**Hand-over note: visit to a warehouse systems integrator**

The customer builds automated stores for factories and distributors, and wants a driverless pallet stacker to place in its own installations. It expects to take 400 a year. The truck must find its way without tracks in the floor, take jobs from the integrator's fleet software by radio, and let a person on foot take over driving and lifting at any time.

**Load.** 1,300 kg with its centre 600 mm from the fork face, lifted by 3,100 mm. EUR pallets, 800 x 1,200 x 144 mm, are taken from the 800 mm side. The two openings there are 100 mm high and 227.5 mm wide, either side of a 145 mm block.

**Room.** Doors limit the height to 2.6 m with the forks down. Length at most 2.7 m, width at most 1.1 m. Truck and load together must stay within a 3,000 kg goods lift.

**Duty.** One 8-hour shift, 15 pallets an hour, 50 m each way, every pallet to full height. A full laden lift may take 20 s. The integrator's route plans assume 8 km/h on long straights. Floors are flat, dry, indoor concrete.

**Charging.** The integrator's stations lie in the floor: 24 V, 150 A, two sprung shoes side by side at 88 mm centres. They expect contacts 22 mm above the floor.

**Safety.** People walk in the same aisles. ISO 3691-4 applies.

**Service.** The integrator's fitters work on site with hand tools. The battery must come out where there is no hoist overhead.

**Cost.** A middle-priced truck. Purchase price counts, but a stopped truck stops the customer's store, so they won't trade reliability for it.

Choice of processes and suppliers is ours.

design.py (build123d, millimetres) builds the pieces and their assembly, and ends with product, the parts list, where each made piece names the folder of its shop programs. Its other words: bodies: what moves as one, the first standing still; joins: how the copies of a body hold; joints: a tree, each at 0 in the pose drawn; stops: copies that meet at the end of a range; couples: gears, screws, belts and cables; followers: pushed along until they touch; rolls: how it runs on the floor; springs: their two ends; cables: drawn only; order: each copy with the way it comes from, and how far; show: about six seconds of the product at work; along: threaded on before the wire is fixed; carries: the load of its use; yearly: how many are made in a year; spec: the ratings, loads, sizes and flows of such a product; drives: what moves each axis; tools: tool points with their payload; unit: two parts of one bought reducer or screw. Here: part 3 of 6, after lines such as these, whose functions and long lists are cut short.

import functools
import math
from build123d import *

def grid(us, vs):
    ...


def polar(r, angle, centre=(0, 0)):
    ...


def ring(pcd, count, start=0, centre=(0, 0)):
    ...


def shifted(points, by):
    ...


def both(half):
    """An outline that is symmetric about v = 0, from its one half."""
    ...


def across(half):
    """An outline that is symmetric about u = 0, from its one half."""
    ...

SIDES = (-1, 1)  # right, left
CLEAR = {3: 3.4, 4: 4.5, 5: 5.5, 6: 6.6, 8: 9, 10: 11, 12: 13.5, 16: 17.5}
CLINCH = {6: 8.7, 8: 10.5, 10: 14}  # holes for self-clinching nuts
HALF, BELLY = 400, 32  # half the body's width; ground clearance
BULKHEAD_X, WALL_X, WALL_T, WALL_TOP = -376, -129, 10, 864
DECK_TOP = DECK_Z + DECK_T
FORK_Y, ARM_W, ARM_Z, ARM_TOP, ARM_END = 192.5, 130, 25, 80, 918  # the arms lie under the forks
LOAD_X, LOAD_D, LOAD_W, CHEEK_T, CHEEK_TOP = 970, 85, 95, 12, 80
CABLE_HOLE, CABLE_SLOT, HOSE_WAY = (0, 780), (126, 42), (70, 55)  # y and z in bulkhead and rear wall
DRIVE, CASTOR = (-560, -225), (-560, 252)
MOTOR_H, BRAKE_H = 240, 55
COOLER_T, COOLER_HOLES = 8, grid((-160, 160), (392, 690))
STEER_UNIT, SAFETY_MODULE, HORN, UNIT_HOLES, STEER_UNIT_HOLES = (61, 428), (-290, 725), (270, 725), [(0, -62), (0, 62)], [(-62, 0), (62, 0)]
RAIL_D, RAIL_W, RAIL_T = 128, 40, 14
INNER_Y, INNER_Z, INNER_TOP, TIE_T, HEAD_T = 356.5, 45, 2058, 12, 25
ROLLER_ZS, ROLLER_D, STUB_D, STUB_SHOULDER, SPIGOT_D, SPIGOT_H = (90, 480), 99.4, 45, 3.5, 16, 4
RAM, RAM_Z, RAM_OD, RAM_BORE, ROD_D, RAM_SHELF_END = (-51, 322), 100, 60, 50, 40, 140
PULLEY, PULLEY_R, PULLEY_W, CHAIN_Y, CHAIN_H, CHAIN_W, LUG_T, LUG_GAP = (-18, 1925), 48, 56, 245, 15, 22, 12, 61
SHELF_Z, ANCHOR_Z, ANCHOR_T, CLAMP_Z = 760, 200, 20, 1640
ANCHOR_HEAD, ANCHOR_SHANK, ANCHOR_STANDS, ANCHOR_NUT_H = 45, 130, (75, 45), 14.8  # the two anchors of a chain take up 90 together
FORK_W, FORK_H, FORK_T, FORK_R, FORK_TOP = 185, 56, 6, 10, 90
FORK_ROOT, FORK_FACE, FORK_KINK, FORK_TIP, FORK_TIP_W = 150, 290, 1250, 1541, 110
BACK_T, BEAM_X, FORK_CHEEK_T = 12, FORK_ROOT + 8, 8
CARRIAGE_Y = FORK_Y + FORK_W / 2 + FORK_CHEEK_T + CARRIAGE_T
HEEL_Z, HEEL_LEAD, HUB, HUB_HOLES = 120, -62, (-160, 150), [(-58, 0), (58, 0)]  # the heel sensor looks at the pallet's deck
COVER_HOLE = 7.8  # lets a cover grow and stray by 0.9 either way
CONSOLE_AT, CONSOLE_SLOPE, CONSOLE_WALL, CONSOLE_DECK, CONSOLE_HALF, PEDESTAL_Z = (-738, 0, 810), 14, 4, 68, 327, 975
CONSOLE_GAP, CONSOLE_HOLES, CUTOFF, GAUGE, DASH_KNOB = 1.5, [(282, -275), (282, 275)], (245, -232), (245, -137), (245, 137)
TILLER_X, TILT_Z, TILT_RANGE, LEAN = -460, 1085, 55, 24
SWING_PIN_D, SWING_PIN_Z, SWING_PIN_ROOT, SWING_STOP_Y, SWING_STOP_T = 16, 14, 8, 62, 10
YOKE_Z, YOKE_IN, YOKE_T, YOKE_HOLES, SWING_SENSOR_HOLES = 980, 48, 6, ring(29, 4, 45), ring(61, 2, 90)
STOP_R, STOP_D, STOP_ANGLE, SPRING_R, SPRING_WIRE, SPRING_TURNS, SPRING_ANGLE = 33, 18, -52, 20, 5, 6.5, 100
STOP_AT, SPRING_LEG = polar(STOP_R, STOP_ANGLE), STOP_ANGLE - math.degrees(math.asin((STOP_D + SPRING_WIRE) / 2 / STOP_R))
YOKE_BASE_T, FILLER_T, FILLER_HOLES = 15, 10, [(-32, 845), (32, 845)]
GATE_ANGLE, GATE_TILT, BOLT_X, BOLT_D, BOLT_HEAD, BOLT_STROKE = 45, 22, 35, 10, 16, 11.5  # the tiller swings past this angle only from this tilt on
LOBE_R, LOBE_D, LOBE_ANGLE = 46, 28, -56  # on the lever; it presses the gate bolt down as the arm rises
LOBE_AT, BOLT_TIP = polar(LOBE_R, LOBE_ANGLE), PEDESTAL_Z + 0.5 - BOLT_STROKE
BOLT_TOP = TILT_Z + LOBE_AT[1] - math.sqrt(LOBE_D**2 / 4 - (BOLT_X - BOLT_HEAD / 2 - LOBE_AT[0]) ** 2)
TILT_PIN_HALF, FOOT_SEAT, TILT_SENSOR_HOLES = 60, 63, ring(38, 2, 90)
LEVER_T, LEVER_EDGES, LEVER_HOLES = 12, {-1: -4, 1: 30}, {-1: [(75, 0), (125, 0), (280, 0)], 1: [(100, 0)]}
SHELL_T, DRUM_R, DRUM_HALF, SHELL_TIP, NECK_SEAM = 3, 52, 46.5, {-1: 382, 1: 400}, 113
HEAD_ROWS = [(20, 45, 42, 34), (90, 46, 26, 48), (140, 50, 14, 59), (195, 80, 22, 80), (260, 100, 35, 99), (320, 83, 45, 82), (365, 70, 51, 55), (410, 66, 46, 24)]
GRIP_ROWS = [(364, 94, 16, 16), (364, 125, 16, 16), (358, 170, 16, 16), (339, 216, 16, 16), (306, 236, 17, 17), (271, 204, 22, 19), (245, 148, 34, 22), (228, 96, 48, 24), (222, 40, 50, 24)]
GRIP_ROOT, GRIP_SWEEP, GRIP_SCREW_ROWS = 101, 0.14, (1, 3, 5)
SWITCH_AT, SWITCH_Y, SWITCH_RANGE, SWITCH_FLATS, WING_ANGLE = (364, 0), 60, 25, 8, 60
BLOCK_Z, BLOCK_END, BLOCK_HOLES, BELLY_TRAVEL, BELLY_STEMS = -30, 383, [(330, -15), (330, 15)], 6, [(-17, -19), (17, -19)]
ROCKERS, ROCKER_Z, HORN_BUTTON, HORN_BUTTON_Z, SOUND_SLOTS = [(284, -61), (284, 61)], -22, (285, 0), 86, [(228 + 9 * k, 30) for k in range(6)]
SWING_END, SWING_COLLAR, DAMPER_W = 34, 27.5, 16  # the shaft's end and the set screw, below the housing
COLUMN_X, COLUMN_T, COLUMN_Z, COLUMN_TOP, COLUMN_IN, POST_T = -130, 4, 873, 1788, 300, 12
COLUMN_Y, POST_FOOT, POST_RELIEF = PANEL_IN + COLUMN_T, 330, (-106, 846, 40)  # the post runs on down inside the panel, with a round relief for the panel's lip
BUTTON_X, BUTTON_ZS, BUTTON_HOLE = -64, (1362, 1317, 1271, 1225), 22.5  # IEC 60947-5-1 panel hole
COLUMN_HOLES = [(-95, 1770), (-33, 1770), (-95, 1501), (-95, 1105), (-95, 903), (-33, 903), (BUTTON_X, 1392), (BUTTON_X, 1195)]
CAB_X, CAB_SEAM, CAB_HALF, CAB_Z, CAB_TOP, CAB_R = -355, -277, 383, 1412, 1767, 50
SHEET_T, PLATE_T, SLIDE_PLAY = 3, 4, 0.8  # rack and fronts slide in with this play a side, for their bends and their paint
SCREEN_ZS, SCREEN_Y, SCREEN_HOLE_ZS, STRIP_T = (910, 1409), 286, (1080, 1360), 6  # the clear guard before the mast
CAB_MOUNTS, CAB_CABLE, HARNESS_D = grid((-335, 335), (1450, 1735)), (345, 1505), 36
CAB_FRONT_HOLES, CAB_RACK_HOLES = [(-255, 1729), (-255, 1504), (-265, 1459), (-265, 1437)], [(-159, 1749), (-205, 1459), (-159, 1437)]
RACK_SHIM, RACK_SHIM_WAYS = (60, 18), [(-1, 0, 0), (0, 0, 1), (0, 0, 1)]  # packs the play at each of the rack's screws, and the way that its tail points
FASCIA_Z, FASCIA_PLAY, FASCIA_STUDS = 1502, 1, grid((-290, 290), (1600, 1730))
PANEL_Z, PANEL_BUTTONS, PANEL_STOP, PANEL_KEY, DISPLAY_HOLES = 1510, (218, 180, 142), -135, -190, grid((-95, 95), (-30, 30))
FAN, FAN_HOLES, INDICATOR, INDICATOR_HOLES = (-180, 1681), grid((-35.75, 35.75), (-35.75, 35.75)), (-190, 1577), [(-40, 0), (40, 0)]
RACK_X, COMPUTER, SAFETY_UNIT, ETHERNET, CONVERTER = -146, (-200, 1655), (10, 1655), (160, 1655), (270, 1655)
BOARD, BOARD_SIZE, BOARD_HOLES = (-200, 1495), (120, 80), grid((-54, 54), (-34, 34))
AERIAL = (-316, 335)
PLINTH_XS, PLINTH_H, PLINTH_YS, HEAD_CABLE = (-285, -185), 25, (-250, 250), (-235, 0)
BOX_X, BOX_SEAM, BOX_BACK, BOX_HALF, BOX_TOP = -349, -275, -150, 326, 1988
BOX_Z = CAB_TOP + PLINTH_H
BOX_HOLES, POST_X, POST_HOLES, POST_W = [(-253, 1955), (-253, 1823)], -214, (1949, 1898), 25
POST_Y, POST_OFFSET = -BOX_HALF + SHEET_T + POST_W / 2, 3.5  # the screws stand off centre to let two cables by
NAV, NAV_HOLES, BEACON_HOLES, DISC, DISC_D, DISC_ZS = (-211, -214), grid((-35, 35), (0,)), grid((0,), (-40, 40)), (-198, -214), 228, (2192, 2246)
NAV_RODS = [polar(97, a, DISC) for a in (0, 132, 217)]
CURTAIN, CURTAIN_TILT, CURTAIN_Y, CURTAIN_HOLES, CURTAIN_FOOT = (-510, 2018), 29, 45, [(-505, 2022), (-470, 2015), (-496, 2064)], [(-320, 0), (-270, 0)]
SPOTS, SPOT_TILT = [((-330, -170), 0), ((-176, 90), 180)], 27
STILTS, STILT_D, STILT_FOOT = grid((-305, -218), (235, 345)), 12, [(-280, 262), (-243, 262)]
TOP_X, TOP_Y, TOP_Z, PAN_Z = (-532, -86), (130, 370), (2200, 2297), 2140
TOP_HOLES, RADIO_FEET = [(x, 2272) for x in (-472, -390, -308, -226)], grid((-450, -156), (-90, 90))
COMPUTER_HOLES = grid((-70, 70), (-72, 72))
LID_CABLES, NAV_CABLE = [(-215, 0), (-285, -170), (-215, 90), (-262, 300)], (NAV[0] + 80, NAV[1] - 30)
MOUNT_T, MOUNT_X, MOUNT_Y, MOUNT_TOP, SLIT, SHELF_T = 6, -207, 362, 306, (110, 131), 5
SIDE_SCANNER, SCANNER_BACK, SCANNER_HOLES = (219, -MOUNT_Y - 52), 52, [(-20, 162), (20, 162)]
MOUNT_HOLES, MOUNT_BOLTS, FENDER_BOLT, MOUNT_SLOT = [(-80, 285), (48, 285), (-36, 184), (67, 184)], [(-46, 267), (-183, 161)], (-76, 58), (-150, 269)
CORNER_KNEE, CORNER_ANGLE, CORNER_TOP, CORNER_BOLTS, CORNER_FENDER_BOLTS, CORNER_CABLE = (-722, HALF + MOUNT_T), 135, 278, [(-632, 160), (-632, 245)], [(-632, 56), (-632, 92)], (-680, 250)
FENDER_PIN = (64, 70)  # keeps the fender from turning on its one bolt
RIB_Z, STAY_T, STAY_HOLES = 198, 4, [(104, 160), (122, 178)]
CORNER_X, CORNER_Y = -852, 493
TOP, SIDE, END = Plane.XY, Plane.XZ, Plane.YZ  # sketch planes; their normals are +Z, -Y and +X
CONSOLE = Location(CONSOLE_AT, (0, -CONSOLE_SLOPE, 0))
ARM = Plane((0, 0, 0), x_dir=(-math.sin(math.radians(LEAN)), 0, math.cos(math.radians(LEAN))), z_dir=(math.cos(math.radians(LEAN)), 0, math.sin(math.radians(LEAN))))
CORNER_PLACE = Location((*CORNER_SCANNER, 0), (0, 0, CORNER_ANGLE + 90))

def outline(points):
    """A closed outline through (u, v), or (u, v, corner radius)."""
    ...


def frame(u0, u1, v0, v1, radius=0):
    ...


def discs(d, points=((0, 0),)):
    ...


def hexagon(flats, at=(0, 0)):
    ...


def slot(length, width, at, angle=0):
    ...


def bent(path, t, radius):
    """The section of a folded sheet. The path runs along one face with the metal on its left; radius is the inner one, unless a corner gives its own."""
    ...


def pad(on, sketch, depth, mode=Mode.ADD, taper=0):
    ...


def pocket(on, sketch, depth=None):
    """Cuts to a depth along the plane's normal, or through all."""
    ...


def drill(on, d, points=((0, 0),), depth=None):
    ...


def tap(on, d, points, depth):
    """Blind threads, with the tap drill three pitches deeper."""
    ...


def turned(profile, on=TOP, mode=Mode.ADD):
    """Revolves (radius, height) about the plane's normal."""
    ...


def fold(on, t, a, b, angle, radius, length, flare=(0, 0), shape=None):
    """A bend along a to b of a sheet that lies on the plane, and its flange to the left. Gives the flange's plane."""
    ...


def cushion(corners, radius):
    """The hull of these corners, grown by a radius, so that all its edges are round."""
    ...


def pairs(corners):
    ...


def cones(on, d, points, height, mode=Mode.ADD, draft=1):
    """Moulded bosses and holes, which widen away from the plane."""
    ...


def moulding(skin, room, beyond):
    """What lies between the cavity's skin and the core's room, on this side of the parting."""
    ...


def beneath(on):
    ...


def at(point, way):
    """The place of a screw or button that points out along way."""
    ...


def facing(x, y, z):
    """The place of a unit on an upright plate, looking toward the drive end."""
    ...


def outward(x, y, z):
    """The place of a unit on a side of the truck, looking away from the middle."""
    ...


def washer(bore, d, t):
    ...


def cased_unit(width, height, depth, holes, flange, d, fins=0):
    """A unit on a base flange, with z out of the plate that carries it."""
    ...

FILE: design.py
def make_swing_pin():
    with BuildPart() as part:
        add(washer(SWING_PIN_D - 6, SWING_PIN_D + 0.04, 60))
        pocket(TOP, frame(0, SWING_PIN_D, -0.5, 0.5))
    return part.part


def make_lock_nut():
    with BuildPart() as part:
        turned([(12.5, 0), (16, 0), (19, -2), (19, -7), (12.5, -7)])
        for angle in (0, 90, 180, 270):
            pocket(TOP, Rot(0, 0, angle) * frame(17, 20, -2.5, 2.5))
    return part.part


def make_swing_sensor():
    """Its spring and damper bring a tiller that is let go back to the middle in 0.5 s, where the gate lets the arm rise."""
    with BuildPart() as part:
        turned([(27, 0), (35, 0), (35, -21), (16.1, -21), (16.1, -18), (20.1, -18), (20.1, -13), (16.1, -13), (16.1, -10), (27, -10)])
        drill(TOP, CLEAR[4], SWING_SENSOR_HOLES)
    return part.part


def make_swing_rotor():
    with BuildPart() as part:
        turned([(11.02, -10.5), (16, -10.5), (16, -13.1), (20, -13.1), (20, -17.9), (16, -17.9), (16, -22), (19, -22), (19, 1 - SWING_END), (11.02, 1 - SWING_END)])
        drill(SIDE, 5, [(0, -SWING_COLLAR)], 20)
    return part.part


def make_tilt_sensor():
    """Rings the hub, and tells the inverter to brake in the last 12 degrees at both ends of the tilt; past the gate's swing, from 2 degrees before the gate bolt stops the arm."""
    with BuildPart() as part:
        add(washer(28.6, 46, 10))
        drill(TOP, CLEAR[4], TILT_SENSOR_HOLES)
    return part.part


def make_tilt_damper():
    """Free downward; lets the arm rise in 1.5 s."""
    with BuildPart() as part:
        turned([(15.6, 0), (23, 0), (23, DAMPER_W), (15.6, DAMPER_W), (15.6, 15), (18.1, 15), (18.1, 12.5), (15.6, 12.5)])
        drill(TOP, 4, TILT_SENSOR_HOLES, 11)
    return part.part


def make_tilt_damper_rotor():
    with BuildPart() as part:
        turned([(13.96, 0.5), (15.5, 0.5), (15.5, 12.6), (18, 12.6), (18, 14.9), (15.5, 14.9), (15.5, DAMPER_W), (13.96, DAMPER_W)])
    return part.part


def make_yoke_base():
    with BuildPart() as part:
        pad(TOP, outline(both([(-34, YOKE_IN), (34, YOKE_IN), (BOLT_X + 18, 16, 8)])), YOKE_BASE_T)
        drill(TOP, 13)
        drill(TOP, CLEAR[6], YOKE_HOLES)
        drill(TOP, 16, [(BOLT_X, 0)])  # M16 x 1.5
    return part.part


def gate_plunger(play, mode=Mode.ADD):
    """The bolt's pin with its collar; with play, their room in the body, which lets it go 1 deeper than the lobe presses it."""
    collar, r = YOKE_Z + YOKE_BASE_T + 5, BOLT_D / 2 + play
    low, high = (collar - 1, collar + 3 + BOLT_STROKE) if play else (collar, collar + 3)
    turned([(0, BOLT_TIP), (r - 0.5, BOLT_TIP), (r, BOLT_TIP + 0.5), (r, low), (r + 1.5, low), (r + 1.5, high), (r, high), (r, BOLT_TOP - 4), (0, BOLT_TOP - 4)], mode=mode)


def make_gate_bolt():
    with BuildPart() as part:
        gate_plunger(0)
        pad(TOP.offset(BOLT_TOP), discs(BOLT_HEAD), -4)
    return part.part


def make_gate_bolt_body():
    """Its spring lifts the bolt out of the gate"""
    seat = YOKE_Z + YOKE_BASE_T
    with BuildPart() as part:
        turned([(0, YOKE_Z - 2), (7, YOKE_Z - 2), (8, YOKE_Z - 1), (8, seat), (9, seat), (9, BOLT_TOP - 7), (0, BOLT_TOP - 7)])
        pad(TOP.offset(seat), hexagon(19), 8)
        gate_plunger(0.05, Mode.SUBTRACT)
    return part.part


def make_yoke_cheek():
    with BuildPart() as part:
        pad(SIDE, outline([(-34, YOKE_Z - TILT_Z), (34, YOKE_Z - TILT_Z), (38, -25, 40), (34, 30, 28), (-22, 30, 20), (-34, -45, 30)]), YOKE_T)
        drill(SIDE, 16)
        drill(SIDE, STOP_D, [STOP_AT])
        drill(SIDE, CLEAR[4], TILT_SENSOR_HOLES)
    return part.part


def yoke_pin(d):
    """Slides through the yoke; its thick end is pressed into the left cheek, and the foot's halves shut it in."""
    run, tight, end = (d - 0.05) / 2, (d + 0.04) / 2, TILT_PIN_HALF
    with BuildPart() as part:
        turned([(0, -end), (run - 0.5, -end), (run, 0.5 - end), (run, YOKE_IN), (tight, YOKE_IN + 0.5), (tight, end - 0.5), (tight - 0.5, end), (0, end)])
    return part.part


def make_tilt_pin():
    return yoke_pin(16)


def make_tilt_stop():
    with BuildPart() as part:
        add(yoke_pin(STOP_D))
        for side in SIDES:
            tap(TOP.offset(side * TILT_PIN_HALF), 5, [(0, 0)], -side * 12)
    return part.part

def foot_form(wall):
    """The left half; with a wall, the room inside it and its openings."""
    low, window = PEDESTAL_Z + 3 - TILT_Z, YOKE_IN + YOKE_T + 0.5
    sides = [(-48, 48, low - 20), (-32, 60, low - 20), (45, 60, low - 20), (-46, 46, -92), (44, 53, 12), (37, 52, 24), (24, 52, 28), (10, 52, 21), (-22, 54, -36)]
    middle = [(-51, 0, low - 20), (47, 0, low - 20), (-49, 0, -91), (47, 0, 13), (39, 0, 26), (24, 0, 31), (8, 0, 24), (-24, 0, -33)]
    with BuildPart() as part:
        add(cushion(pairs(sides + middle), 18 - wall))
        cones(SIDE.offset(wall - FOOT_SEAT), 10.5 + 1.6 * wall, [STOP_AT], -20, Mode.SUBTRACT)
        if wall:
            cones(SIDE.offset(-window - 0.5), 21, [(0, 0)], -20, Mode.SUBTRACT)
            cones(SIDE.offset(-TILT_PIN_HALF - 8), 16.1, [(0, 0)], 16, draft=0.5)
            cones(SIDE.offset(-FOOT_SEAT - 1), CLEAR[5], [STOP_AT], 6)
            pad(SIDE.offset(2), outline([(-90, -45), (-2, -45), (50, 80), (-90, 80)]), -window - 2, taper=2)
            cones(SIDE.offset(-window), 2 * DRUM_R + 4, [(0, 0)], window + 2, draft=2)
        else:
            split(bisect_by=Plane((0, 0, low), z_dir=(0, -0.035, 1)))
    return part.part


def make_tiller_foot_left():
    return moulding(foot_form(0), foot_form(SHELL_T), beneath(-SIDE))


def make_tiller_foot_right():
    return mirror(make_tiller_foot_left(), SIDE)


def make_tiller_lever():
    with BuildSketch() as track:
        SlotArc(Edge.make_three_point_arc(*(polar(STOP_R, 90 + LEAN - STOP_ANGLE + turn) for turn in (0.35, TILT_RANGE / 2, TILT_RANGE - 0.35))), STOP_D + 0.5)
    with BuildPart() as part:
        pad(SIDE.offset(-LEVER_T / 2), discs(96) + discs(LOBE_D, [polar(LOBE_R, 90 + LEAN - LOBE_ANGLE)]) + frame(0, 300, LEVER_EDGES[-1], LEVER_EDGES[1], 4), LEVER_T)
        drill(SIDE, 28.4)
        pocket(SIDE, track.sketch)
        drill(SIDE, SPRING_WIRE + 0.5, [polar(SPRING_R + 1, 90 + LEAN - SPRING_ANGLE)])
        for side in SIDES:
            tap(TOP.offset(LEVER_EDGES[side]), 5, LEVER_HOLES[side], -side * 12)
    return part.part


def make_tiller_hub():
    w = YOKE_IN - 0.3
    with BuildPart() as part:
        turned([(8, -w), (13.5, -w), (14, 0.5 - w), (14, w - 0.5), (13.5, w), (8, w)])
    return part.part


def make_tiller_spring():
    """Six and a half turns round the hub: one leg in the lever, one against the stop pin."""
    with BuildPart() as part:
        pad(SIDE.offset(-44), discs(2 * SPRING_R + SPRING_WIRE) - discs(2 * SPRING_R - SPRING_WIRE), (SPRING_TURNS + 1) * SPRING_WIRE)
        pad(SIDE.offset(-10), discs(SPRING_WIRE, [polar(SPRING_R + 1, SPRING_ANGLE)]), 14)
        x, z = polar(1, SPRING_LEG)
        pad(Plane((x * SPRING_R, 40.5, z * SPRING_R), z_dir=(x, 0, z)), discs(SPRING_WIRE), 16)
    return part.part


def seam(y):
    """The height at which the two shells meet."""
    return -GRIP_SWEEP * max(abs(y) - GRIP_ROOT, 0)


def past_seam(side):
    with BuildPart() as part:
        pad(END.offset(-200), outline(across([(0, -side * 200), (400, -side * 200), (400, seam(400)), (GRIP_ROOT, 0)])), 800)
    return part.part


def head_section(x, half, below, above):
    """Four full arcs, with 2 degrees of draft at the seam."""
    return Face(Wire([Edge.make_bezier(*[(x, y * u, v) for u, v in ((half, 0), (half - 0.028 * abs(high), 0.8 * high), (0.75 * half, high), (0, high))]) for y in SIDES for high in (-below, above)]))


def grip_section(centre, way, half, thick):
    """An oval across the grip's path, whose widest line lies on the seam."""
    spots = [(centre + Vector(-way.Y, way.X).normalized() * u, v) for u, v in ((half * c, thick * s) for c, s in ring(2, 12, 90))]
    return Face(Wire(Edge.make_spline([(p.X, p.Y, v + seam(p.Y)) for p, v in spots], periodic=True, parameters=list(range(13)))))


def grip_screws():
    return pairs([(x, y, seam(y)) for x, y, half, thick in (GRIP_ROWS[k] for k in GRIP_SCREW_ROWS)])


@functools.cache
def head_form(wall):
    """Neck, head and the two loops of the handle."""
    points = [Vector(row[:2]) for row in GRIP_ROWS]
    path = Edge.make_spline(points, [Vector(0, 1), points[-1] - points[-2]])
    given = [Vector(path.param_at_point(p), *row[2:]) for p, row in zip(points, GRIP_ROWS)]
    rows = [a + (b - a) * f for a, b in zip(given, given[1:]) for f in (0, 0.5)] + given[-1:]
    with BuildPart() as grip:
        loft([grip_section(path @ u, path % u, half - wall, thick - wall) for u, half, thick in rows])
    with BuildPart() as part:
        loft([head_section(x, *(size - wall for size in sizes)) for x, *sizes in HEAD_ROWS])
        add([grip.part, mirror(grip.part, SIDE, mode=Mode.PRIVATE)])
    return part.part


def rocker_plan(grown=0):
    return outline(both([(-24 - grown, 19 + grown, 5 + grown), (24 + grown, 15 + grown, 5 + grown)]))


def neck_seam(side):
    """A shallow groove round the neck, where the head begins."""
    with BuildPart() as under:
        loft([head_section(x, *(size - 0.6 for size in sizes)) for x, *sizes in HEAD_ROWS])
    with BuildPart() as part:
        pad(TOP.offset(-side * 2), frame(NECK_SEAM - 0.5, NECK_SEAM + 0.5, -70, 70), side * 70, taper=-1)
        add(under.part, mode=Mode.SUBTRACT)
    return part.part


@functools.cache
def shell_form(side, wall):
    """One shell's outside; with a wall, the room inside it and its openings."""
    start, grown = TOP.offset(-side * 25), 25 * math.tan(math.radians(2.5)) - wall
    bay, tip, root, cheek = SWITCH_AT[0] - 45 + grown, SHELL_TIP[side] + grown, GRIP_ROOT - grown, SWITCH_Y + grown
    plan = both([(tip, cheek, 14 - wall), (bay, cheek, 8 + wall), (bay, root, 8 + wall), (420, root), (420, 270), (0, 270)])
    with BuildPart() as drum:
        pad(SIDE.offset(-60), discs(2 * (DRUM_R - wall)), 120)
        pad(TOP.offset(-side * 10), frame(-26 - 4 * wall, 70, wall - DRUM_HALF - 0.5, DRUM_HALF + 0.5 - wall), side * 70, Mode.INTERSECT, 3)
        if wall:
            pad(SIDE.offset(-60), discs(2 * STOP_R + STOP_D + 3), 120)  # room for pins and spring
    with BuildPart() as part:
        add(head_form(wall))
        pad(start, outline(plan), side * 135, Mode.INTERSECT, 2.5)
        add(drum.part)
        cones(TOP.offset(LEVER_EDGES[side] + side * (SHELL_T - wall)), 10 + 1.6 * wall, LEVER_HOLES[side], side * 60, Mode.SUBTRACT)
        if side < 0:
            cones(TOP.offset(2 * wall - 4), 9 + 1.6 * wall, grip_screws(), -35, Mode.SUBTRACT)
            cones(TOP.offset(BLOCK_Z - SHELL_T + wall), 9 + 1.6 * wall, BLOCK_HOLES, -25, Mode.SUBTRACT)
            for point in ROCKERS:
                pad(TOP.offset(ROCKER_Z + wall), Pos(point) * rocker_plan(1 + wall), -30, Mode.SUBTRACT, -2)
        else:
            cones(TOP.offset(HORN_BUTTON_Z - wall), 36 + 2 * wall, [HORN_BUTTON], 30, Mode.SUBTRACT, 3)
        if not wall:
            add(neck_seam(side), mode=Mode.SUBTRACT)
            return part.part
        cones(TOP.offset(LEVER_EDGES[side] + side * (SHELL_T + 1)), CLEAR[5], LEVER_HOLES[side], -side * (SHELL_T + 2))
        pad(SIDE.offset(-SWITCH_Y - 5), discs(11, [SWITCH_AT]), 2 * SWITCH_Y + 10)
        pad(SIDE.offset(-GRIP_ROOT - 10), discs(SWITCH_FLATS + 0.1, [SWITCH_AT]), 2 * GRIP_ROOT + 20)
        if side > 0:
            cones(TOP.offset(-2), 8.4, grip_screws(), 35, Mode.SUBTRACT)
            cones(TOP.offset(12), 3.1, grip_screws(), -16, draft=0.5)
            cones(TOP.offset(HORN_BUTTON_Z + 1), BUTTON_HOLE, [HORN_BUTTON], -SHELL_T - 2)
        else:
            cones(TOP.offset(-5), CLEAR[4], grip_screws(), 8)
            cones(TOP.offset(BLOCK_Z - SHELL_T - 1), CLEAR[4], BLOCK_HOLES, SHELL_T + 2)
            cones(TOP.offset(ROCKER_Z - 1), BUTTON_HOLE, ROCKERS, SHELL_T + 2)
            for point in SOUND_SLOTS:
                pad(TOP.offset(-15), slot(9, 3.4, point, 90), -30, taper=1)
            pad(TOP.offset(5), frame(tip - 8, tip + 12, -27.5, 27.5), BLOCK_Z - 5.5, taper=3)  # window of the switch block
    return part.part


def make_lower_tiller_shell():
    return moulding(shell_form(-1, 0), shell_form(-1, SHELL_T), past_seam(-1))


def make_upper_tiller_shell():
    return moulding(shell_form(1, 0), shell_form(1, SHELL_T), past_seam(1))


def wing_form(wall):
    """A thumb wheel with three wings, the same on both sides; its open face lies on z = 0."""
    length, low = GRIP_ROOT - SWITCH_Y - 1, TOP.offset(-1)
    with BuildPart() as part:
        cones(low.offset(length + 1 - wall), 44 - 2 * wall, [(0, 0)], wall - length - 1)
        for angle, r in ((0, 41), (107, 35), (253, 35)):
            pad(low, Rot(0, 0, angle) * outline(both([(r - wall, 5.5 - 0.8 * wall, 4 - wall), (10, 12 - wall)])), length + 1 - wall, taper=1)
        if wall:
            cones(TOP.offset(length - 10), 14, [(0, 0)], 10, Mode.SUBTRACT)
            pad(TOP.offset(length - 11), hexagon(SWITCH_FLATS + 0.3), 12, taper=0.6)
    return part.part


def make_travel_switch():
    return moulding(wing_form(0), wing_form(2.5), beneath(TOP))


def switch_shaft_form():
    r, shoulder, end = SWITCH_FLATS / 2 - 0.1, GRIP_ROOT - 1.3, GRIP_ROOT + 8
    with BuildPart() as part:
        turned(both([(0, end), (r - 0.5, end), (r, end - 0.5), (r, shoulder + 1), (r + 1, shoulder)]))
    return part.part


def make_switch_shaft():
    """Hexagon bar, with its ends turned to run in the grips."""
    with BuildPart() as part:
        add(switch_shaft_form())
        pad(TOP.offset(-2 * GRIP_ROOT), hexagon(SWITCH_FLATS), 4 * GRIP_ROOT, Mode.INTERSECT)
    return part.part


def belly_stems(play, travel=0):
    """The pad's two stems with their collars; with play and travel, their room in the block."""
    mode = Mode.SUBTRACT if play else Mode.ADD
    pad(END.offset(BLOCK_END - 17), discs(8 + 2 * play, BELLY_STEMS), 19 + BELLY_TRAVEL, mode)
    pad(END.offset(BLOCK_END - 17), discs(11 + 2 * play, BELLY_STEMS), -4 - travel, mode)


def make_belly_button():
    """The red pad that reverses the truck. It stands clear of the shells by more than its stroke."""
    low, high = BLOCK_END + BELLY_TRAVEL + 6, SHELL_TIP[1] + BELLY_TRAVEL + 7
    with BuildPart() as part:
        add(cushion(pairs([(low, 50, -57), (401, 46, -58), (419, 42, -24), (421, 42, -6.5), (low, 51, -6.5)]), 6))
        add(cushion(pairs([(high, 46, -10), (high, 44, 10), (417, 40, 4), (420, 41, -10)]), 6))
        add(cushion(pairs([(356, 34, -60), (356, 34, -61), (400, 49, -59), (400, 49, -60)]), 3))  # apron
        belly_stems(0)
    return part.part


def make_switch_block():
    """Holds the pad's springs and switches, and senses the travel shaft."""
    with BuildPart() as part:
        pad(TOP.offset(BLOCK_Z), frame(340, BLOCK_END, -25, 25, 3), 14 - BLOCK_Z)
        pad(TOP.offset(BLOCK_Z), frame(322, 345, -25, 25, 3), 10)
        drill(TOP, 4, BLOCK_HOLES)
        drill(SIDE, 10.1, [SWITCH_AT])
        swept = [Pos(SWITCH_AT) * Rot(0, 0, turn) * frame(-13, 0, -3, 3) for turn in (-SWITCH_RANGE, SWITCH_RANGE)]
        pocket(SIDE.offset(-10.1), discs(16.2, [SWITCH_AT]) + swept + outline([SWITCH_AT, *(polar(14, 180 + turn, SWITCH_AT) for turn in (-SWITCH_RANGE, 0, SWITCH_RANGE))]), 20.2)
        belly_stems(0.1, BELLY_TRAVEL)
    return part.part


def make_lift_rocker():
    """Under a sealed cap; the forks rise or sink while one of its ends is held."""
    with BuildPart() as part:
        pad(TOP, rocker_plan(), 17)
        pocket(SIDE, outline([(-26, 18), (-26, 16), (0, 13, 60), (26, 16), (26, 18)]))
        turned([(0, -24), (10, -24), (10, -16), (11, -16), (11, 0), (0, 0)])
    return part.part


def make_travel_sensor():
    """The sprung rotor of that block."""
    with BuildPart() as part:
        pad(SIDE.offset(-10), discs(16, [SWITCH_AT]) + Pos(SWITCH_AT) * frame(-12.8, 0, -3, 3), 20)
        pocket(SIDE, hexagon(SWITCH_FLATS + 0.06, SWITCH_AT))
    return part.part


# Columns, cabinet and sensor head: folded sheet


def make_column_right():
    with BuildPart() as part:
        pad(TOP.offset(COLUMN_Z), bent([(COLUMN_X, -COLUMN_IN), (COLUMN_X, -COLUMN_Y), (-3, -COLUMN_Y)], COLUMN_T, COLUMN_T), COLUMN_TOP - COLUMN_Z)
        pocket(SIDE, frame(-65, 10, COLUMN_Z - 10, COLUMN_Z + 12))
        drill(SIDE, CLEAR[8], COLUMN_HOLES)
        drill(SIDE, BUTTON_HOLE, [(BUTTON_X, z) for z in BUTTON_ZS])
        drill(END, CLINCH[8], [p for p in CAB_MOUNTS if p[0] < 0])
        drill(END, HARNESS_D, [(-CAB_CABLE[0], CAB_CABLE[1])])
    return part.part


def make_column_left():
    return mirror(make_column_right(), SIDE)


def make_screen_strip():
    with BuildPart() as part:
        pad(END, frame(-20, 20, *SCREEN_ZS, 3), STRIP_T)
        drill(END, 6, grid((SCREEN_Y - COLUMN_IN + 3,), SCREEN_HOLE_ZS))
    return part.part


def make_mast_screen():
    """Keeps the driver's hands from the chains and the inner mast."""
    with BuildPart() as part:
        pad(END, frame(3 - COLUMN_IN, COLUMN_IN - 3, *SCREEN_ZS, 6), COLUMN_T)
        drill(END, COVER_HOLE, grid((-SCREEN_Y, SCREEN_Y), SCREEN_HOLE_ZS))
    return part.part


def back_shell(back, seam, half, z0, z1):
    pad(TOP.offset(z0), bent([(seam, -half), (back, -half), (back, half), (seam, half)], SHEET_T, SHEET_T), z1 - z0)


def front_shell(front, seam, half, z0, z1, radius):
    pad(TOP.offset(z0), bent([(seam, half), (front, half), (front, -half), (seam, -half)], SHEET_T, radius - SHEET_T), z1 - z0)


def shell_plate(front, back, half):
    """Floor or roof inside a back shell, with room for the front shell to slide in."""
    inner, lap, room = half - SHEET_T, -241, SHEET_T + SLIDE_PLAY
    return outline(both([(front + room, 0), (front + room, inner - SLIDE_PLAY - room, CAB_R - SHEET_T), (lap, inner - SLIDE_PLAY - room), (lap, inner), (back - SHEET_T, inner, SHEET_T + 1), (back - SHEET_T, 0)]))


def make_cabinet():
    with BuildPart() as part:
        back_shell(COLUMN_X, CAB_SEAM, CAB_HALF, CAB_Z, CAB_TOP)
        drill(END, CLEAR[8], CAB_MOUNTS)
        drill(END, HARNESS_D, [(side * CAB_CABLE[0], CAB_CABLE[1]) for side in SIDES])
        drill(SIDE, CLEAR[6], CAB_FRONT_HOLES + CAB_RACK_HOLES)
        drill(SIDE, 61, [FAN])
        drill(SIDE, 12, [INDICATOR])
        drill(SIDE, 3, shifted(FAN_HOLES, FAN) + shifted(INDICATOR_HOLES, INDICATOR))
    return part.part


def make_cabinet_floor():
    with BuildPart() as part:
        pad(TOP, shell_plate(CAB_X, COLUMN_X, CAB_HALF), PLATE_T)
    return part.part


def make_cabinet_roof():
    with BuildPart() as part:
        add(make_cabinet_floor())
        drill(TOP, CLEAR[8], grid(PLINTH_XS, PLINTH_YS))
        drill(TOP, 8.4, [(AERIAL[0], side * AERIAL[1]) for side in SIDES])
        drill(TOP, 40, [HEAD_CABLE])
    return part.part


def make_cabinet_front():
    with BuildPart() as part:
        front_shell(CAB_X, -243, CAB_HALF - SHEET_T - SLIDE_PLAY, CAB_Z, CAB_TOP, CAB_R)
        drill(SIDE, CLINCH[6], CAB_FRONT_HOLES)
        drill(END, BUTTON_HOLE, [(y, PANEL_Z) for y in (*PANEL_BUTTONS, PANEL_STOP, PANEL_KEY)])
        pocket(END, frame(-86, 86, PANEL_Z - 36, PANEL_Z + 36, 4))
        drill(END, CLEAR[4], shifted(DISPLAY_HOLES, (0, PANEL_Z)))
        drill(END, 7, FASCIA_STUDS)
    return part.part


def make_fascia():
    with BuildPart() as part:
        front_shell(CAB_X - SHEET_T, CAB_SEAM - 1, CAB_HALF + FASCIA_PLAY, FASCIA_Z, CAB_TOP, CAB_R + SHEET_T)
        pocket(END, outline(across([(290, FASCIA_Z - 6), (250, 1561, 12), (0, 1584, 1300)])))
    return part.part


def make_rack():
    """The mounting plate inside the cabinet."""
    half = CAB_HALF - SHEET_T - SLIDE_PLAY
    units = shifted(COMPUTER_HOLES, COMPUTER) + [p for c in (SAFETY_UNIT, ETHERNET, CONVERTER) for p in shifted(UNIT_HOLES, c)]
    with BuildPart() as part:
        back_shell(RACK_X + SHEET_T, -218, half, CAB_Z + 12, CAB_TOP - 7)
        pocket(END, outline([(-half - 5, 1474), (-310, 1474, 8), (-310, 1732, 8), (-half - 5, 1732)]))
        pocket(END, outline([(half + 5, 1474), (310, 1474, 8), (310, 1732, 8), (half + 5, 1732)]))
        pocket(SIDE, frame(-230, -176, 1700, CAB_TOP))
        pocket(END, frame(-355, 355, CAB_TOP - 12, CAB_TOP + 10, 3))  # passes under the roof's screws and nuts
        drill(SIDE, CLINCH[6], CAB_RACK_HOLES)
        drill(END, CLINCH[6], units)
        drill(END, 4.2, shifted(BOARD_HOLES, BOARD))
    return part.part


def make_rack_shim():
    """Slips over a started screw, so that the rack's stiff ear is clamped and not bent. The fitter picks 0.3 to 1.2 to suit the gap."""
    length, width = RACK_SHIM
    with BuildPart() as part:
        pad(TOP, frame(-width / 2, length - width / 2, -width / 2, width / 2, 3), SLIDE_PLAY)
        pocket(TOP, slot(width + CLEAR[6], CLEAR[6], (-width / 2, 0)))
    return part.part


def make_computer():
    return cased_unit(190, 124, 70, COMPUTER_HOLES, 3, 6, 13)


def make_safety_controller():
    with BuildPart() as part:
        add(cased_unit(150, 102, 96, UNIT_HOLES, 3, 6))
        for u in (-48, -16, 16, 48):
            for v in (-38, 38):
                pad(TOP.offset(96), frame(u - 13, u + 13, v - 6, v + 6), 10)  # keyed terminal plugs
    return part.part


def make_network_switch():
    with BuildPart() as part:
        add(cased_unit(56, 102, 84, UNIT_HOLES, 3, 6))
        for u, v in grid((-11, 11), (-30, -10, 10, 30)):
            pocket(TOP.offset(84), frame(u - 7, u + 7, v - 6, v + 6), -14)
    return part.part


def make_converter():
    return cased_unit(64, 102, 60, UNIT_HOLES, 3, 6, 4)


def make_signal_board():
    with BuildPart() as part:
        pad(TOP, frame(-BOARD_SIZE[0] / 2, BOARD_SIZE[0] / 2, -BOARD_SIZE[1] / 2, BOARD_SIZE[1] / 2), 1.6)
        drill(TOP, 3.2, BOARD_HOLES)
    return part.part


def make_display():
    keys = grid((-88, 88), (-16, 4, 24)) + [(19 * k - 66.5, -29) for k in range(8)]
    with BuildPart() as part:
        pad(TOP, frame(-103, 103, -44, 44, 9), 12)
        pad(TOP, frame(-85, 85, -35, 35, 4), -34)
        pocket(TOP.offset(12), frame(-74, 74, -17, 34, 2), -1.5)
        for u, v in keys:
            pad(TOP.offset(12), frame(u - 7, u + 7, v - 6, v + 6, 2), 1.2)
        drill(TOP, 4, DISPLAY_HOLES, 9)
    return part.part


def panel_device(head):
    """A 22 mm operator with this head above the panel at z = 0."""
    with BuildPart() as part:
        turned([(0, -40), (10, -40), (10, -16), (11, -16), (11, 0), *head])
    return part.part


def make_push_button():
    return panel_device([(14.8, 0), (14.8, 9), (13.5, 10.5), (11.5, 10.5), (11.5, 9), (11, 9), (11, 12, 1.5), (0, 12.5)])


def make_stop_button():
    return panel_device([(15, 0), (15, 12), (11, 12), (11, 18), (18, 18), (18, 33, 5), (0, 35)])


def make_cutoff_knob():
    return panel_device([(16, 0), (16, 3), (10, 3), (10, 6), (23, 6), (22, 18, 4), (0, 19)])


def make_battery_gauge():
    return panel_device([(30, 0), (30, 4, 1.5), (26.5, 4), (26.5, 3), (0, 3)])


def make_dash_knob():
    with BuildPart() as part:
        add(panel_device([(16, 0), (16, 4), (13, 7), (0, 7)]))
        pad(TOP.offset(7), slot(24, 7, (0, 0)), 9, taper=5)
    return part.part


def make_key_switch():
    with BuildPart() as part:
        add(panel_device([(14.8, 0), (14.8, 10), (10, 12), (10, 16), (0, 16)]))
        pad(END.offset(-1.5), outline([(-4, 16), (4, 16), (11, 24, 3), (11, 40, 6), (-11, 40, 6), (-11, 24, 3)]), 3)
    return part.part


def make_button_nut():
    with BuildPart() as part:
        with BuildSketch():
            RegularPolygon(13.5, 8, major_radius=False)
        extrude(amount=-6)
        drill(TOP, 22)
    return part.part


def make_filter_fan():
    with BuildPart() as part:
        pad(TOP, frame(-43, 43, -43, 43, 5), 9)
        pad(TOP, discs(60), -26)
        for k in range(-3, 4):
            pocket(TOP.offset(9), slot(84 - 17 * abs(k), 4.5, polar(8.5 * k, 45), 135), -6)
        drill(TOP, CLEAR[3], FAN_HOLES)
        drill(TOP.offset(5), 7, FAN_HOLES, 5)
    return part.part


def make_indicator():
    with BuildPart() as part:
        turned([(0, -8), (5.5, -8), (5.5, 0), (50, 0), (50, 24, 5), (0, 28)])
        drill(TOP, CLEAR[3], INDICATOR_HOLES)
        drill(TOP.offset(20), 7, INDICATOR_HOLES, 10)
    return part.part


def make_aerial():
    with BuildPart() as part:
        turned([(0, -8), (4, -8), (4, 0), (7, 0), (7, 115), (3, 160), (2.5, 203, 2), (0, 203)])
    return part.part


def make_plinth():
    with BuildPart() as part:
        pad(SIDE.offset(-300), frame(-20, 20, 0, PLINTH_H), 600)
        drill(TOP, CLEAR[8], [(0, y) for y in PLINTH_YS])
    return part.part


def make_upper_box():
    with BuildPart() as part:
        back_shell(BOX_BACK, BOX_SEAM, BOX_HALF, BOX_Z, BOX_TOP - PLATE_T)
        drill(SIDE, CLEAR[6], BOX_HOLES)
        drill(SIDE, CLEAR[8], [(POST_X + POST_OFFSET, z) for z in POST_HOLES], BOX_HALF)
    return part.part


def make_upper_box_front():
    with BuildPart() as part:
        front_shell(BOX_X, -243, BOX_HALF - SHEET_T - SLIDE_PLAY, BOX_Z, BOX_TOP - PLATE_T - SLIDE_PLAY, CAB_R)
        drill(SIDE, CLINCH[6], BOX_HOLES)
    return part.part


def make_upper_box_floor():
    with BuildPart() as part:
        pad(TOP, shell_plate(BOX_X, BOX_BACK, BOX_HALF), PLATE_T)
        drill(TOP, CLINCH[8], grid(PLINTH_XS, PLINTH_YS))
        drill(TOP, 40, [HEAD_CABLE])
    return part.part


def make_upper_box_lid():
    with BuildPart() as part:
        pad(TOP, outline(both([(BOX_X, 0), (BOX_X, BOX_HALF, CAB_R), (BOX_BACK, BOX_HALF, 6), (BOX_BACK, 0)])), PLATE_T)
        pocket(TOP, frame(POST_X - POST_W / 2 - 0.5, POST_X + POST_W / 2 + 0.5, -BOX_HALF - 1, POST_Y + POST_W / 2 + 0.5))
        drill(TOP, CLEAR[8], [p for p, turn in SPOTS])
        drill(TOP, CLEAR[6], STILT_FOOT)
        drill(TOP, CLINCH[6], CURTAIN_FOOT)
        drill(TOP, 16, LID_CABLES)
    return part.part


def make_laser_post():
    w = POST_W / 2
    with BuildPart() as part:
        pad(TOP.offset(1870), frame(-w, w, -w, w, 4) - frame(4 - w, w - 4, 4 - w, w - 4), DISC_ZS[0] - 1870)
        drill(SIDE, 8, [(POST_OFFSET, z) for z in POST_HOLES])
    return part.part


def make_beacon_disc():
    with BuildPart() as part:
        pad(TOP, discs(DISC_D + 4, [DISC]), PLATE_T)
        drill(TOP, 8, NAV_RODS)
        drill(TOP, CLEAR[5], shifted(BEACON_HOLES, NAV))
        drill(TOP, 14, [(POST_X, POST_Y), NAV])
    return part.part


def make_levelling_disc():
    with BuildPart() as part:
        pad(TOP, discs(DISC_D, [DISC]), PLATE_T)
        drill(TOP, CLEAR[8], NAV_RODS)
        drill(TOP, CLEAR[5], shifted(NAV_HOLES, NAV))
        drill(TOP, 14, [NAV_CABLE])
    return part.part


def make_navigation_laser():
    with BuildPart() as part:
        loft([frame(-52, 52, -53, 53, 12), TOP.offset(44) * frame(-49, 51, -52, 52, 12), TOP.offset(50) * frame(-44, 44, -46, 46, 12)], ruled=True)
        pad(END.offset(50), discs(12, [(-30, 16), (0, 16), (30, 16)]), 14)  # M12 plugs
        drill(TOP, 5, NAV_HOLES, 12)
    return part.part


def make_navigation_window():
    with BuildPart() as part:
        turned([(0, 50), (36, 50), (33, 95), (38, 95), (38, 99), (24, 105, 40), (0, 106)])
    return part.part


def make_beacon():
    with BuildPart() as part:
        turned([(0, 9), (6.5, 9), (6.5, 0), (58, 0), (58, -10), (52, -12), (51, -44), (47, -47), (42, -102, 8), (0, -103)])
        drill(TOP, 5, BEACON_HOLES, -10)
    return part.part


def make_spot_lamp():
    """A floor spot on its foot, looking down toward -X."""
    beam = Plane((-46, 0, 70), x_dir=(0, 1, 0), z_dir=(-math.cos(math.radians(SPOT_TILT)), 0, -math.sin(math.radians(SPOT_TILT))))
    with BuildPart() as part:
        turned([(0, -36), (26, -34), (42, -18), (47, 0), (47, 18), (50, 19), (50, 30), (45, 32), (44, 29), (0, 31)], beam)
        for u in range(-30, 31, 10):
            pad(Plane(beam.from_local_coords((u - 1.5, 0, -4)), beam.y_dir, beam.x_dir), discs(2 * math.sqrt(49**2 - u * u)) & frame(-50, 50, -36, 0), 3)
        pad(SIDE.offset(-14), outline([(-15, 0), (15, 0), (15, 30, 10), (-5, 58), (-30, 50), (-15, 22, 10)]), 28)
        pad(SIDE.offset(-19), hexagon(13, (0, 26)), 38)  # pivot bolt and nut
        pad(beam.offset(-33), hexagon(13), -9)  # cable gland
        drill(TOP, 8, depth=14)
    return part.part


def make_curtain_bracket():
    w, base = CURTAIN_Y + PLATE_T, BOX_TOP
    with BuildPart() as part:
        pad(END.offset(-530), bent([(-w, 2090), (-w, base), (w, base), (w, 2090)], PLATE_T, PLATE_T), 298)
        keep = [(-232, base - 1), (-232, 2027, 8), (-330, 2027, 40), (-425, 2083, 30), (-525, 2083, 14), (-525, 2003, 10), (-436, 2003, 4), (-430, base + 9), (-430, base - 1)]
        pad(SIDE.offset(-w), outline(keep), 2 * w, Mode.INTERSECT)
        drill(SIDE, CLEAR[5], CURTAIN_HOLES[:2])
        pocket(SIDE, slot(42, CLEAR[5], CURTAIN_HOLES[2], -8))
        drill(TOP, CLEAR[6], CURTAIN_FOOT)
    return part.part


def make_curtain_scanner():
    """Looks at the room ahead for hanging obstacles."""
    along = Plane((0, 0, 0), x_dir=(0, 1, 0), z_dir=(-math.cos(math.radians(CURTAIN_TILT)), 0, math.sin(math.radians(CURTAIN_TILT))))
    with BuildPart() as part:
        turned([(0, -72), (40, -72, 5), (42, 18), (34, 24), (34, 44), (44, 48), (44, 68, 4), (0, 70)], along)
        holes = shifted(CURTAIN_HOLES, (-CURTAIN[0], -CURTAIN[1]))
        pad(SIDE.offset(-CURTAIN_Y), discs(18, holes), 2 * CURTAIN_Y)
        for side in SIDES:
            drill(SIDE.offset(side * CURTAIN_Y), 5, holes, -side * 12)
    return part.part


def make_stilt_plate():
    with BuildPart() as part:
        pad(TOP, frame(-325, -198, 215, 365, 10), 6)
        drill(TOP, STILT_D + 0.4, STILTS)
        drill(TOP, 6, STILT_FOOT)
        drill(TOP, 16, LID_CABLES[3:])
    return part.part


def make_stilt():
    with BuildPart() as part:
        pad(TOP, discs(STILT_D), PAN_Z - BOX_TOP)
    return part.part


def make_top_pan():
    x0, x1, y0, y1, edge = -415, -178, 142, 358, 2 * SHEET_T
    corners = [(x0 + edge, y0 + edge), (x0 + edge, y1 - edge), (x1 - edge, y1 - edge), (x1 - edge, y0 + edge)]
    with BuildPart() as part:
        pad(TOP, outline(corners), SHEET_T)
        for a, b in zip(corners, corners[1:] + corners[:1]):
            way = (Vector(b) - Vector(a)).normalized() * 2
            fold(TOP, SHEET_T, Vector(a) + way, Vector(b) - way, 90, SHEET_T, TOP_Z[0] - PAN_Z - edge, shape=lambda span: [(span, 4), (span + 4, 8), (span + 4, TOP_Z[0] - PAN_Z - edge), (-4, TOP_Z[0] - PAN_Z - edge), (-4, 8), (0, 4)])
        drill(TOP, 16, LID_CABLES[3:])
    return part.part


def make_top_housing():
    with BuildPart() as part:
        pad(END.offset(TOP_X[0]), bent([(TOP_Y[0], TOP_Z[1]), (TOP_Y[0], TOP_Z[0]), (TOP_Y[1], TOP_Z[0]), (TOP_Y[1], TOP_Z[1])], SHEET_T, 4), TOP_X[1] - TOP_X[0])
        drill(SIDE, CLEAR[6], TOP_HOLES)
        drill(TOP, CLEAR[10], shifted(RADIO_FEET, (0, sum(TOP_Y) / 2)))
        drill(TOP, 16, LID_CABLES[3:])
    return part.part


def make_radio_unit():
    half = (TOP_Y[1] - TOP_Y[0]) / 2 - SHEET_T
    with BuildPart() as part:
        pad(END.offset(TOP_X[0] + 1), frame(-half, half, 2248, TOP_Z[1] - 1, 3), TOP_X[1] - TOP_X[0] - 2)
        pad(END.offset(TOP_X[1] - 1), frame(4 - half, half - 4, 2248, 2286, 3), 6)
        pad(TOP.offset(TOP_Z[0] + SHEET_T), discs(22, RADIO_FEET), 2248 - TOP_Z[0] - SHEET_T)
        drill(TOP.offset(TOP_Z[0] + SHEET_T), 10, RADIO_FEET, 18)
        for side in SIDES:
            drill(SIDE.offset(side * half), 6, TOP_HOLES, -side * 12)
    return part.part


# Safety scanners, hung head down so that they look out 120 above the floor


def make_safety_scanner():
    """Its back is at y = SCANNER_BACK."""
    with BuildPart() as part:
        pad(TOP.offset(186), outline(across([(53, SCANNER_BACK, 4), (55, -53, 45)])), 52)
        pad(TOP.offset(238), frame(-34, 18, -10, 40, 5), 28)  # system plug
    return part.part


def make_scanner_window():
    with BuildPart() as part:
        pad(TOP.offset(139), outline(across([(46, SCANNER_BACK, 4), (50, -50, 45)])), 47)
        turned([(0, 139), (36, 139), (38, 132), (46, 100), (47, 78, 5), (0, 76)])
        drill(SIDE.offset(-SCANNER_BACK), 6, SCANNER_HOLES, 12)
    return part.part


def mount_section():
    return bent([(MOUNT_X, -HALF - MOUNT_T), (138, -HALF - MOUNT_T), (160, -MOUNT_Y), (286, -MOUNT_Y)], MOUNT_T, 8)


def make_side_mount():
    with BuildPart() as part:
        pad(TOP.offset(SLIT[1]), mount_section(), MOUNT_TOP - SLIT[1])
        pocket(SIDE, slot(62, 34, MOUNT_SLOT))
        drill(SIDE, CLEAR[8], MOUNT_HOLES)
        drill(SIDE, CLEAR[10], MOUNT_BOLTS)
        drill(SIDE, CLEAR[6], shifted(SCANNER_HOLES, (SIDE_SCANNER[0], 0)))
        drill(SIDE, 5, STAY_HOLES)
    return part.part


def make_side_fender():
    with BuildPart() as part:
        pad(TOP.offset(BELLY + SHELF_T), mount_section(), SLIT[0] - BELLY - SHELF_T)
        drill(SIDE, CLEAR[10], [FENDER_BOLT])
        drill(SIDE, 10, [FENDER_PIN])
    return part.part


def make_side_shelf():
    """Roof of the mount and sole of the fender."""
    with BuildPart() as part:
        pad(TOP, outline([(MOUNT_X, -HALF), (MOUNT_X, -HALF - 14), (160, -472, 60), (276, -472, 50), (276, 6 - MOUNT_Y), (156, 6 - MOUNT_Y), (134, -HALF)]), SHELF_T)
    return part.part

def make_side_rib():
    """Runs on round the scanner as its guard."""
    x, face, front = SIDE_SCANNER[0], -HALF - MOUNT_T, SIDE_SCANNER[1] - 54
    with BuildPart() as part:
        pad(TOP, outline([(-74, face), (-74, face - 16, 6), (x - 52, front - 6, 60), (x + 62, front - 6, 52), (x + 62, -MOUNT_Y), (x + 56, -MOUNT_Y), (x + 56, front, 46), (x - 56, front, 46), (x - 56, -MOUNT_Y - 8), (140, face - 4), (128, face)]), SHELF_T)
    return part.part


def make_scanner_stay():
    """Shields the scanner's flank under the rib."""
    with BuildPart() as part:
        pad(SIDE, outline([(92, 148, 3), (148, 148, 3), (163, 160, 3), (163, 190, 3), (92, 190, 3)]), STAY_T)
        drill(SIDE, CLEAR[5], STAY_HOLES)
        pocket(SIDE, slot(24, 10, (145, 168), 35))
    return part.part


def make_corner_mount():
    with BuildPart() as part:
        pad(TOP.offset(SLIT[1]), bent([(-614, CORNER_KNEE[1]), CORNER_KNEE, polar(80, CORNER_ANGLE + 90, CORNER_KNEE)], MOUNT_T, 8), CORNER_TOP - SLIT[1])
        drill(SIDE, CLEAR[10], CORNER_BOLTS)
        drill(SIDE, 14, [CORNER_CABLE])
        drill(Plane(CORNER_PLACE * Location(SIDE)), CLEAR[6], SCANNER_HOLES)
    return part.part


def make_corner_fender():
    with BuildPart() as part:
        pad(TOP.offset(BELLY + SHELF_T), bent([(-614, CORNER_KNEE[1]), CORNER_KNEE, polar(80, CORNER_ANGLE + 90, CORNER_KNEE)], MOUNT_T, 8), SLIT[0] - BELLY - SHELF_T)
        drill(SIDE, CLEAR[10], CORNER_FENDER_BOLTS)
    return part.part


def make_corner_shelf():
    with BuildPart() as part:
        pad(TOP, outline([(-614, HALF + 1), (-614, HALF + 9), (-650, HALF + 9), (-693, CORNER_Y, 30), (CORNER_X, CORNER_Y, 64), (CORNER_X, 272, 30), (-773, 272), (-768, HALF + 1, 106)]), SHELF_T)
    return part.part


def make_corner_cover():
    with BuildPart() as part:
        pad(TOP.offset(127), bent([(-653, HALF + 9), (-695, CORNER_Y - 3), (CORNER_X + 4, CORNER_Y - 3, 58), (CORNER_X + 4, 276), (-774, 276)], SHEET_T, 24), CORNER_TOP - 127)
        inboard = SIDE.offset(-286)
        for z in (226, 266):
            pocket(inboard, slot(14, 4, (-803, z)), 20)
        drill(inboard, 16, [(-786, 246)], 20)
    return part.part


# Fasteners, with z = 0 on the face that bears on the work

CAP_HEADS = {3: (5.5, 2.5), 4: (7, 3), 5: (8.5, 4), 6: (10, 5), 8: (13, 6), 10: (16, 8), 12: (18, 10), 16: (24, 14)}
BUTTON_HEADS = {3: (5.7, 1.65, 2), 4: (7.6, 2.2, 2.5), 5: (9.5, 2.75, 3), 6: (10.5, 3.3, 4), 8: (14, 4.4, 5), 10: (17.5, 5.5, 6)}
NUTS = {("ISO4032", 5): (8, 4.7), ("ISO4035", 8): (13, 4), ("ISO4032", 16): (24, 14.8)}


def socket(top, key, depth):
    pocket(TOP.offset(top), hexagon(key), -depth)


@functools.cache
def make_screw(standard, d, length):
    shank = [(0, -length), (d / 2 - 0.4, -length), (d / 2, 0.4 - length), (d / 2, 0)]
    with BuildPart() as part:
        if standard == "ISO4762":
            head, key = CAP_HEADS[d]
            turned([*shank, (head / 2, 0), (head / 2, 0.9 * d), (head / 2 - 0.1 * d, d), (0, d)])
            socket(d, key, 0.55 * d)
        elif standard == "ISO7380":
            head, high, key = BUTTON_HEADS[d]
            turned([*shank, (head / 2, 0), (head / 2, 0.15 * high), (0.42 * head, 0.65 * high, 0.25 * head), (0.2 * head + 0.2, high), (0, high)])
            socket(high, key, 0.6 * high)
        elif standard == "TAPPING":
            turned([*shank, (0.95 * d, 0), (0.95 * d, 0.7 * d, 0.4 * d), (0, 0.7 * d)])
            socket(0.7 * d, 0.6 * d, 0.4 * d)
        else:  # set screws and threaded rod
            turned([*shank, (0, 0)])
            if standard == "ISO4026":
                socket(0, d / 2, d / 2)
    return part.part


def make_nut(standard, d):
    flats, high = NUTS[standard, d]
    with BuildPart() as part:
        pad(TOP, hexagon(flats), high)
        drill(TOP, d)
    return part.part


def make_clinch_nut(d):
    """z = 0 on the sheet, with the shank in its hole."""
    body, high = {6: (11, 4), 8: (12.7, 5.5), 10: (17.4, 7.5)}[d]
    with BuildPart() as part:
        turned([(d / 2, -0.9), (CLINCH[d] / 2, -0.9), (CLINCH[d] / 2, 0), (body / 2, 0), (body / 2, high), (d / 2, high)])
    return part.part


def dowel(d, length):
    with BuildPart() as part:
        pad(TOP, discs(d), length)
        chamfer(part.edges().filter_by(GeomType.CIRCLE), 0.8)
    return part.part


def make_grommet(hole, t, bore):
    r = hole / 2
    with BuildPart() as part:
        turned([(bore / 2, 2.5), (r + 3, 2.5, 1.5), (r + 3, 0), (r, 0), (r, -t), (r + 0.8, -t), (r - 0.5, -t - 3), (bore / 2, -t - 3)])
    return part.part


def make_slot_grommet():
    length, width = CABLE_SLOT
    with BuildPart() as part:
        for z, grown, depth in ((0, 6, 2.5), (0, 0, -WALL_T), (-WALL_T, 1.6, -3)):
            pad(TOP.offset(z), slot(length + grown, width + grown, (0, 0)), depth)
        pocket(TOP, slot(length - 4, width - 4, (0, 0)))
    return part.part


def make_weld_stud():
    with BuildPart() as part:
        turned([(0, 0), (3.25, 0), (3.25, 0.8), (2.5, 0.8), (2.5, 12), (0, 12)])
    return part.part


def make_standoff():
    with BuildPart() as part:
        pad(TOP, discs(4.2), 12)
        drill(TOP, 3)
    return part.part


# Places

UP, DOWN, FORE, AFT, LEFT, RIGHT = (0, 0, 1), (0, 0, -1), (1, 0, 0), (-1, 0, 0), (0, 1, 0), (0, -1, 0)
TILT = Pos(TILLER_X, 0, TILT_Z)
ARM_PLACE = TILT * Location(ARM)
DRIVE_PLACE = Pos(*DRIVE, 0)
SIDE_PLACE = Pos(*SIDE_SCANNER, 0)
RAMS = [(RAM[0], side * RAM[1]) for side in SIDES]
FORK_YS = [side * FORK_Y for side in SIDES]
TIPS = [Pos(FORK_KINK, y, FORK_TOP) for y in FORK_YS]
HEEL_PLACE = Location(Plane((BEAM_X + BACK_T, 0, HEEL_Z), LEFT, FORE))
ROLLERS = [(RAIL_D / 2, side * y, z) for y in (INNER_Y, CARRIAGE_Y) for side in SIDES for z in ROLLER_ZS]
ANCHORS = [(PULLEY[0] + way * PULLEY_R, side * CHAIN_Y, z + ANCHOR_T) for way, z in ((-1, SHELF_Z), (1, ANCHOR_Z)) for side in SIDES]
ANCHOR_HEADS = [(x, y, z + ANCHOR_STANDS[k // 2]) for k, (x, y, z) in enumerate(ANCHORS)]
LOAD_AXLES = [outward(LOAD_X, y + math.copysign(ARM_W / 2 + CHEEK_T, y), LOAD_D / 2) for y in FORK_YS]
PULLEY_AXLES = [at((PULLEY[0], side * (CHAIN_Y - LUG_GAP / 2 - LUG_T), PULLEY[1]), (0, -side, 0)) for side in SIDES]
COOLER_X = BULKHEAD_X - COOLER_T
BRAKE_Z = DECK_TOP + MOTOR_H
DASH = [(CUTOFF, CONSOLE_DECK), (GAUGE, CONSOLE_DECK - 1), (DASH_KNOB, CONSOLE_DECK - 1)]
BUTTONS = [facing(CAB_X, y, PANEL_Z) for y in (*PANEL_BUTTONS, PANEL_STOP, PANEL_KEY)] + [outward(BUTTON_X, side * COLUMN_Y, z) for side in SIDES for z in BUTTON_ZS] + [CONSOLE * Pos(*p, z) for p, z in DASH]
TILLER_BUTTONS = [*(ARM_PLACE * Location(Plane((*p, ROCKER_Z), FORE, DOWN)) for p in ROCKERS), ARM_PLACE * Pos(*HORN_BUTTON, HORN_BUTTON_Z)]
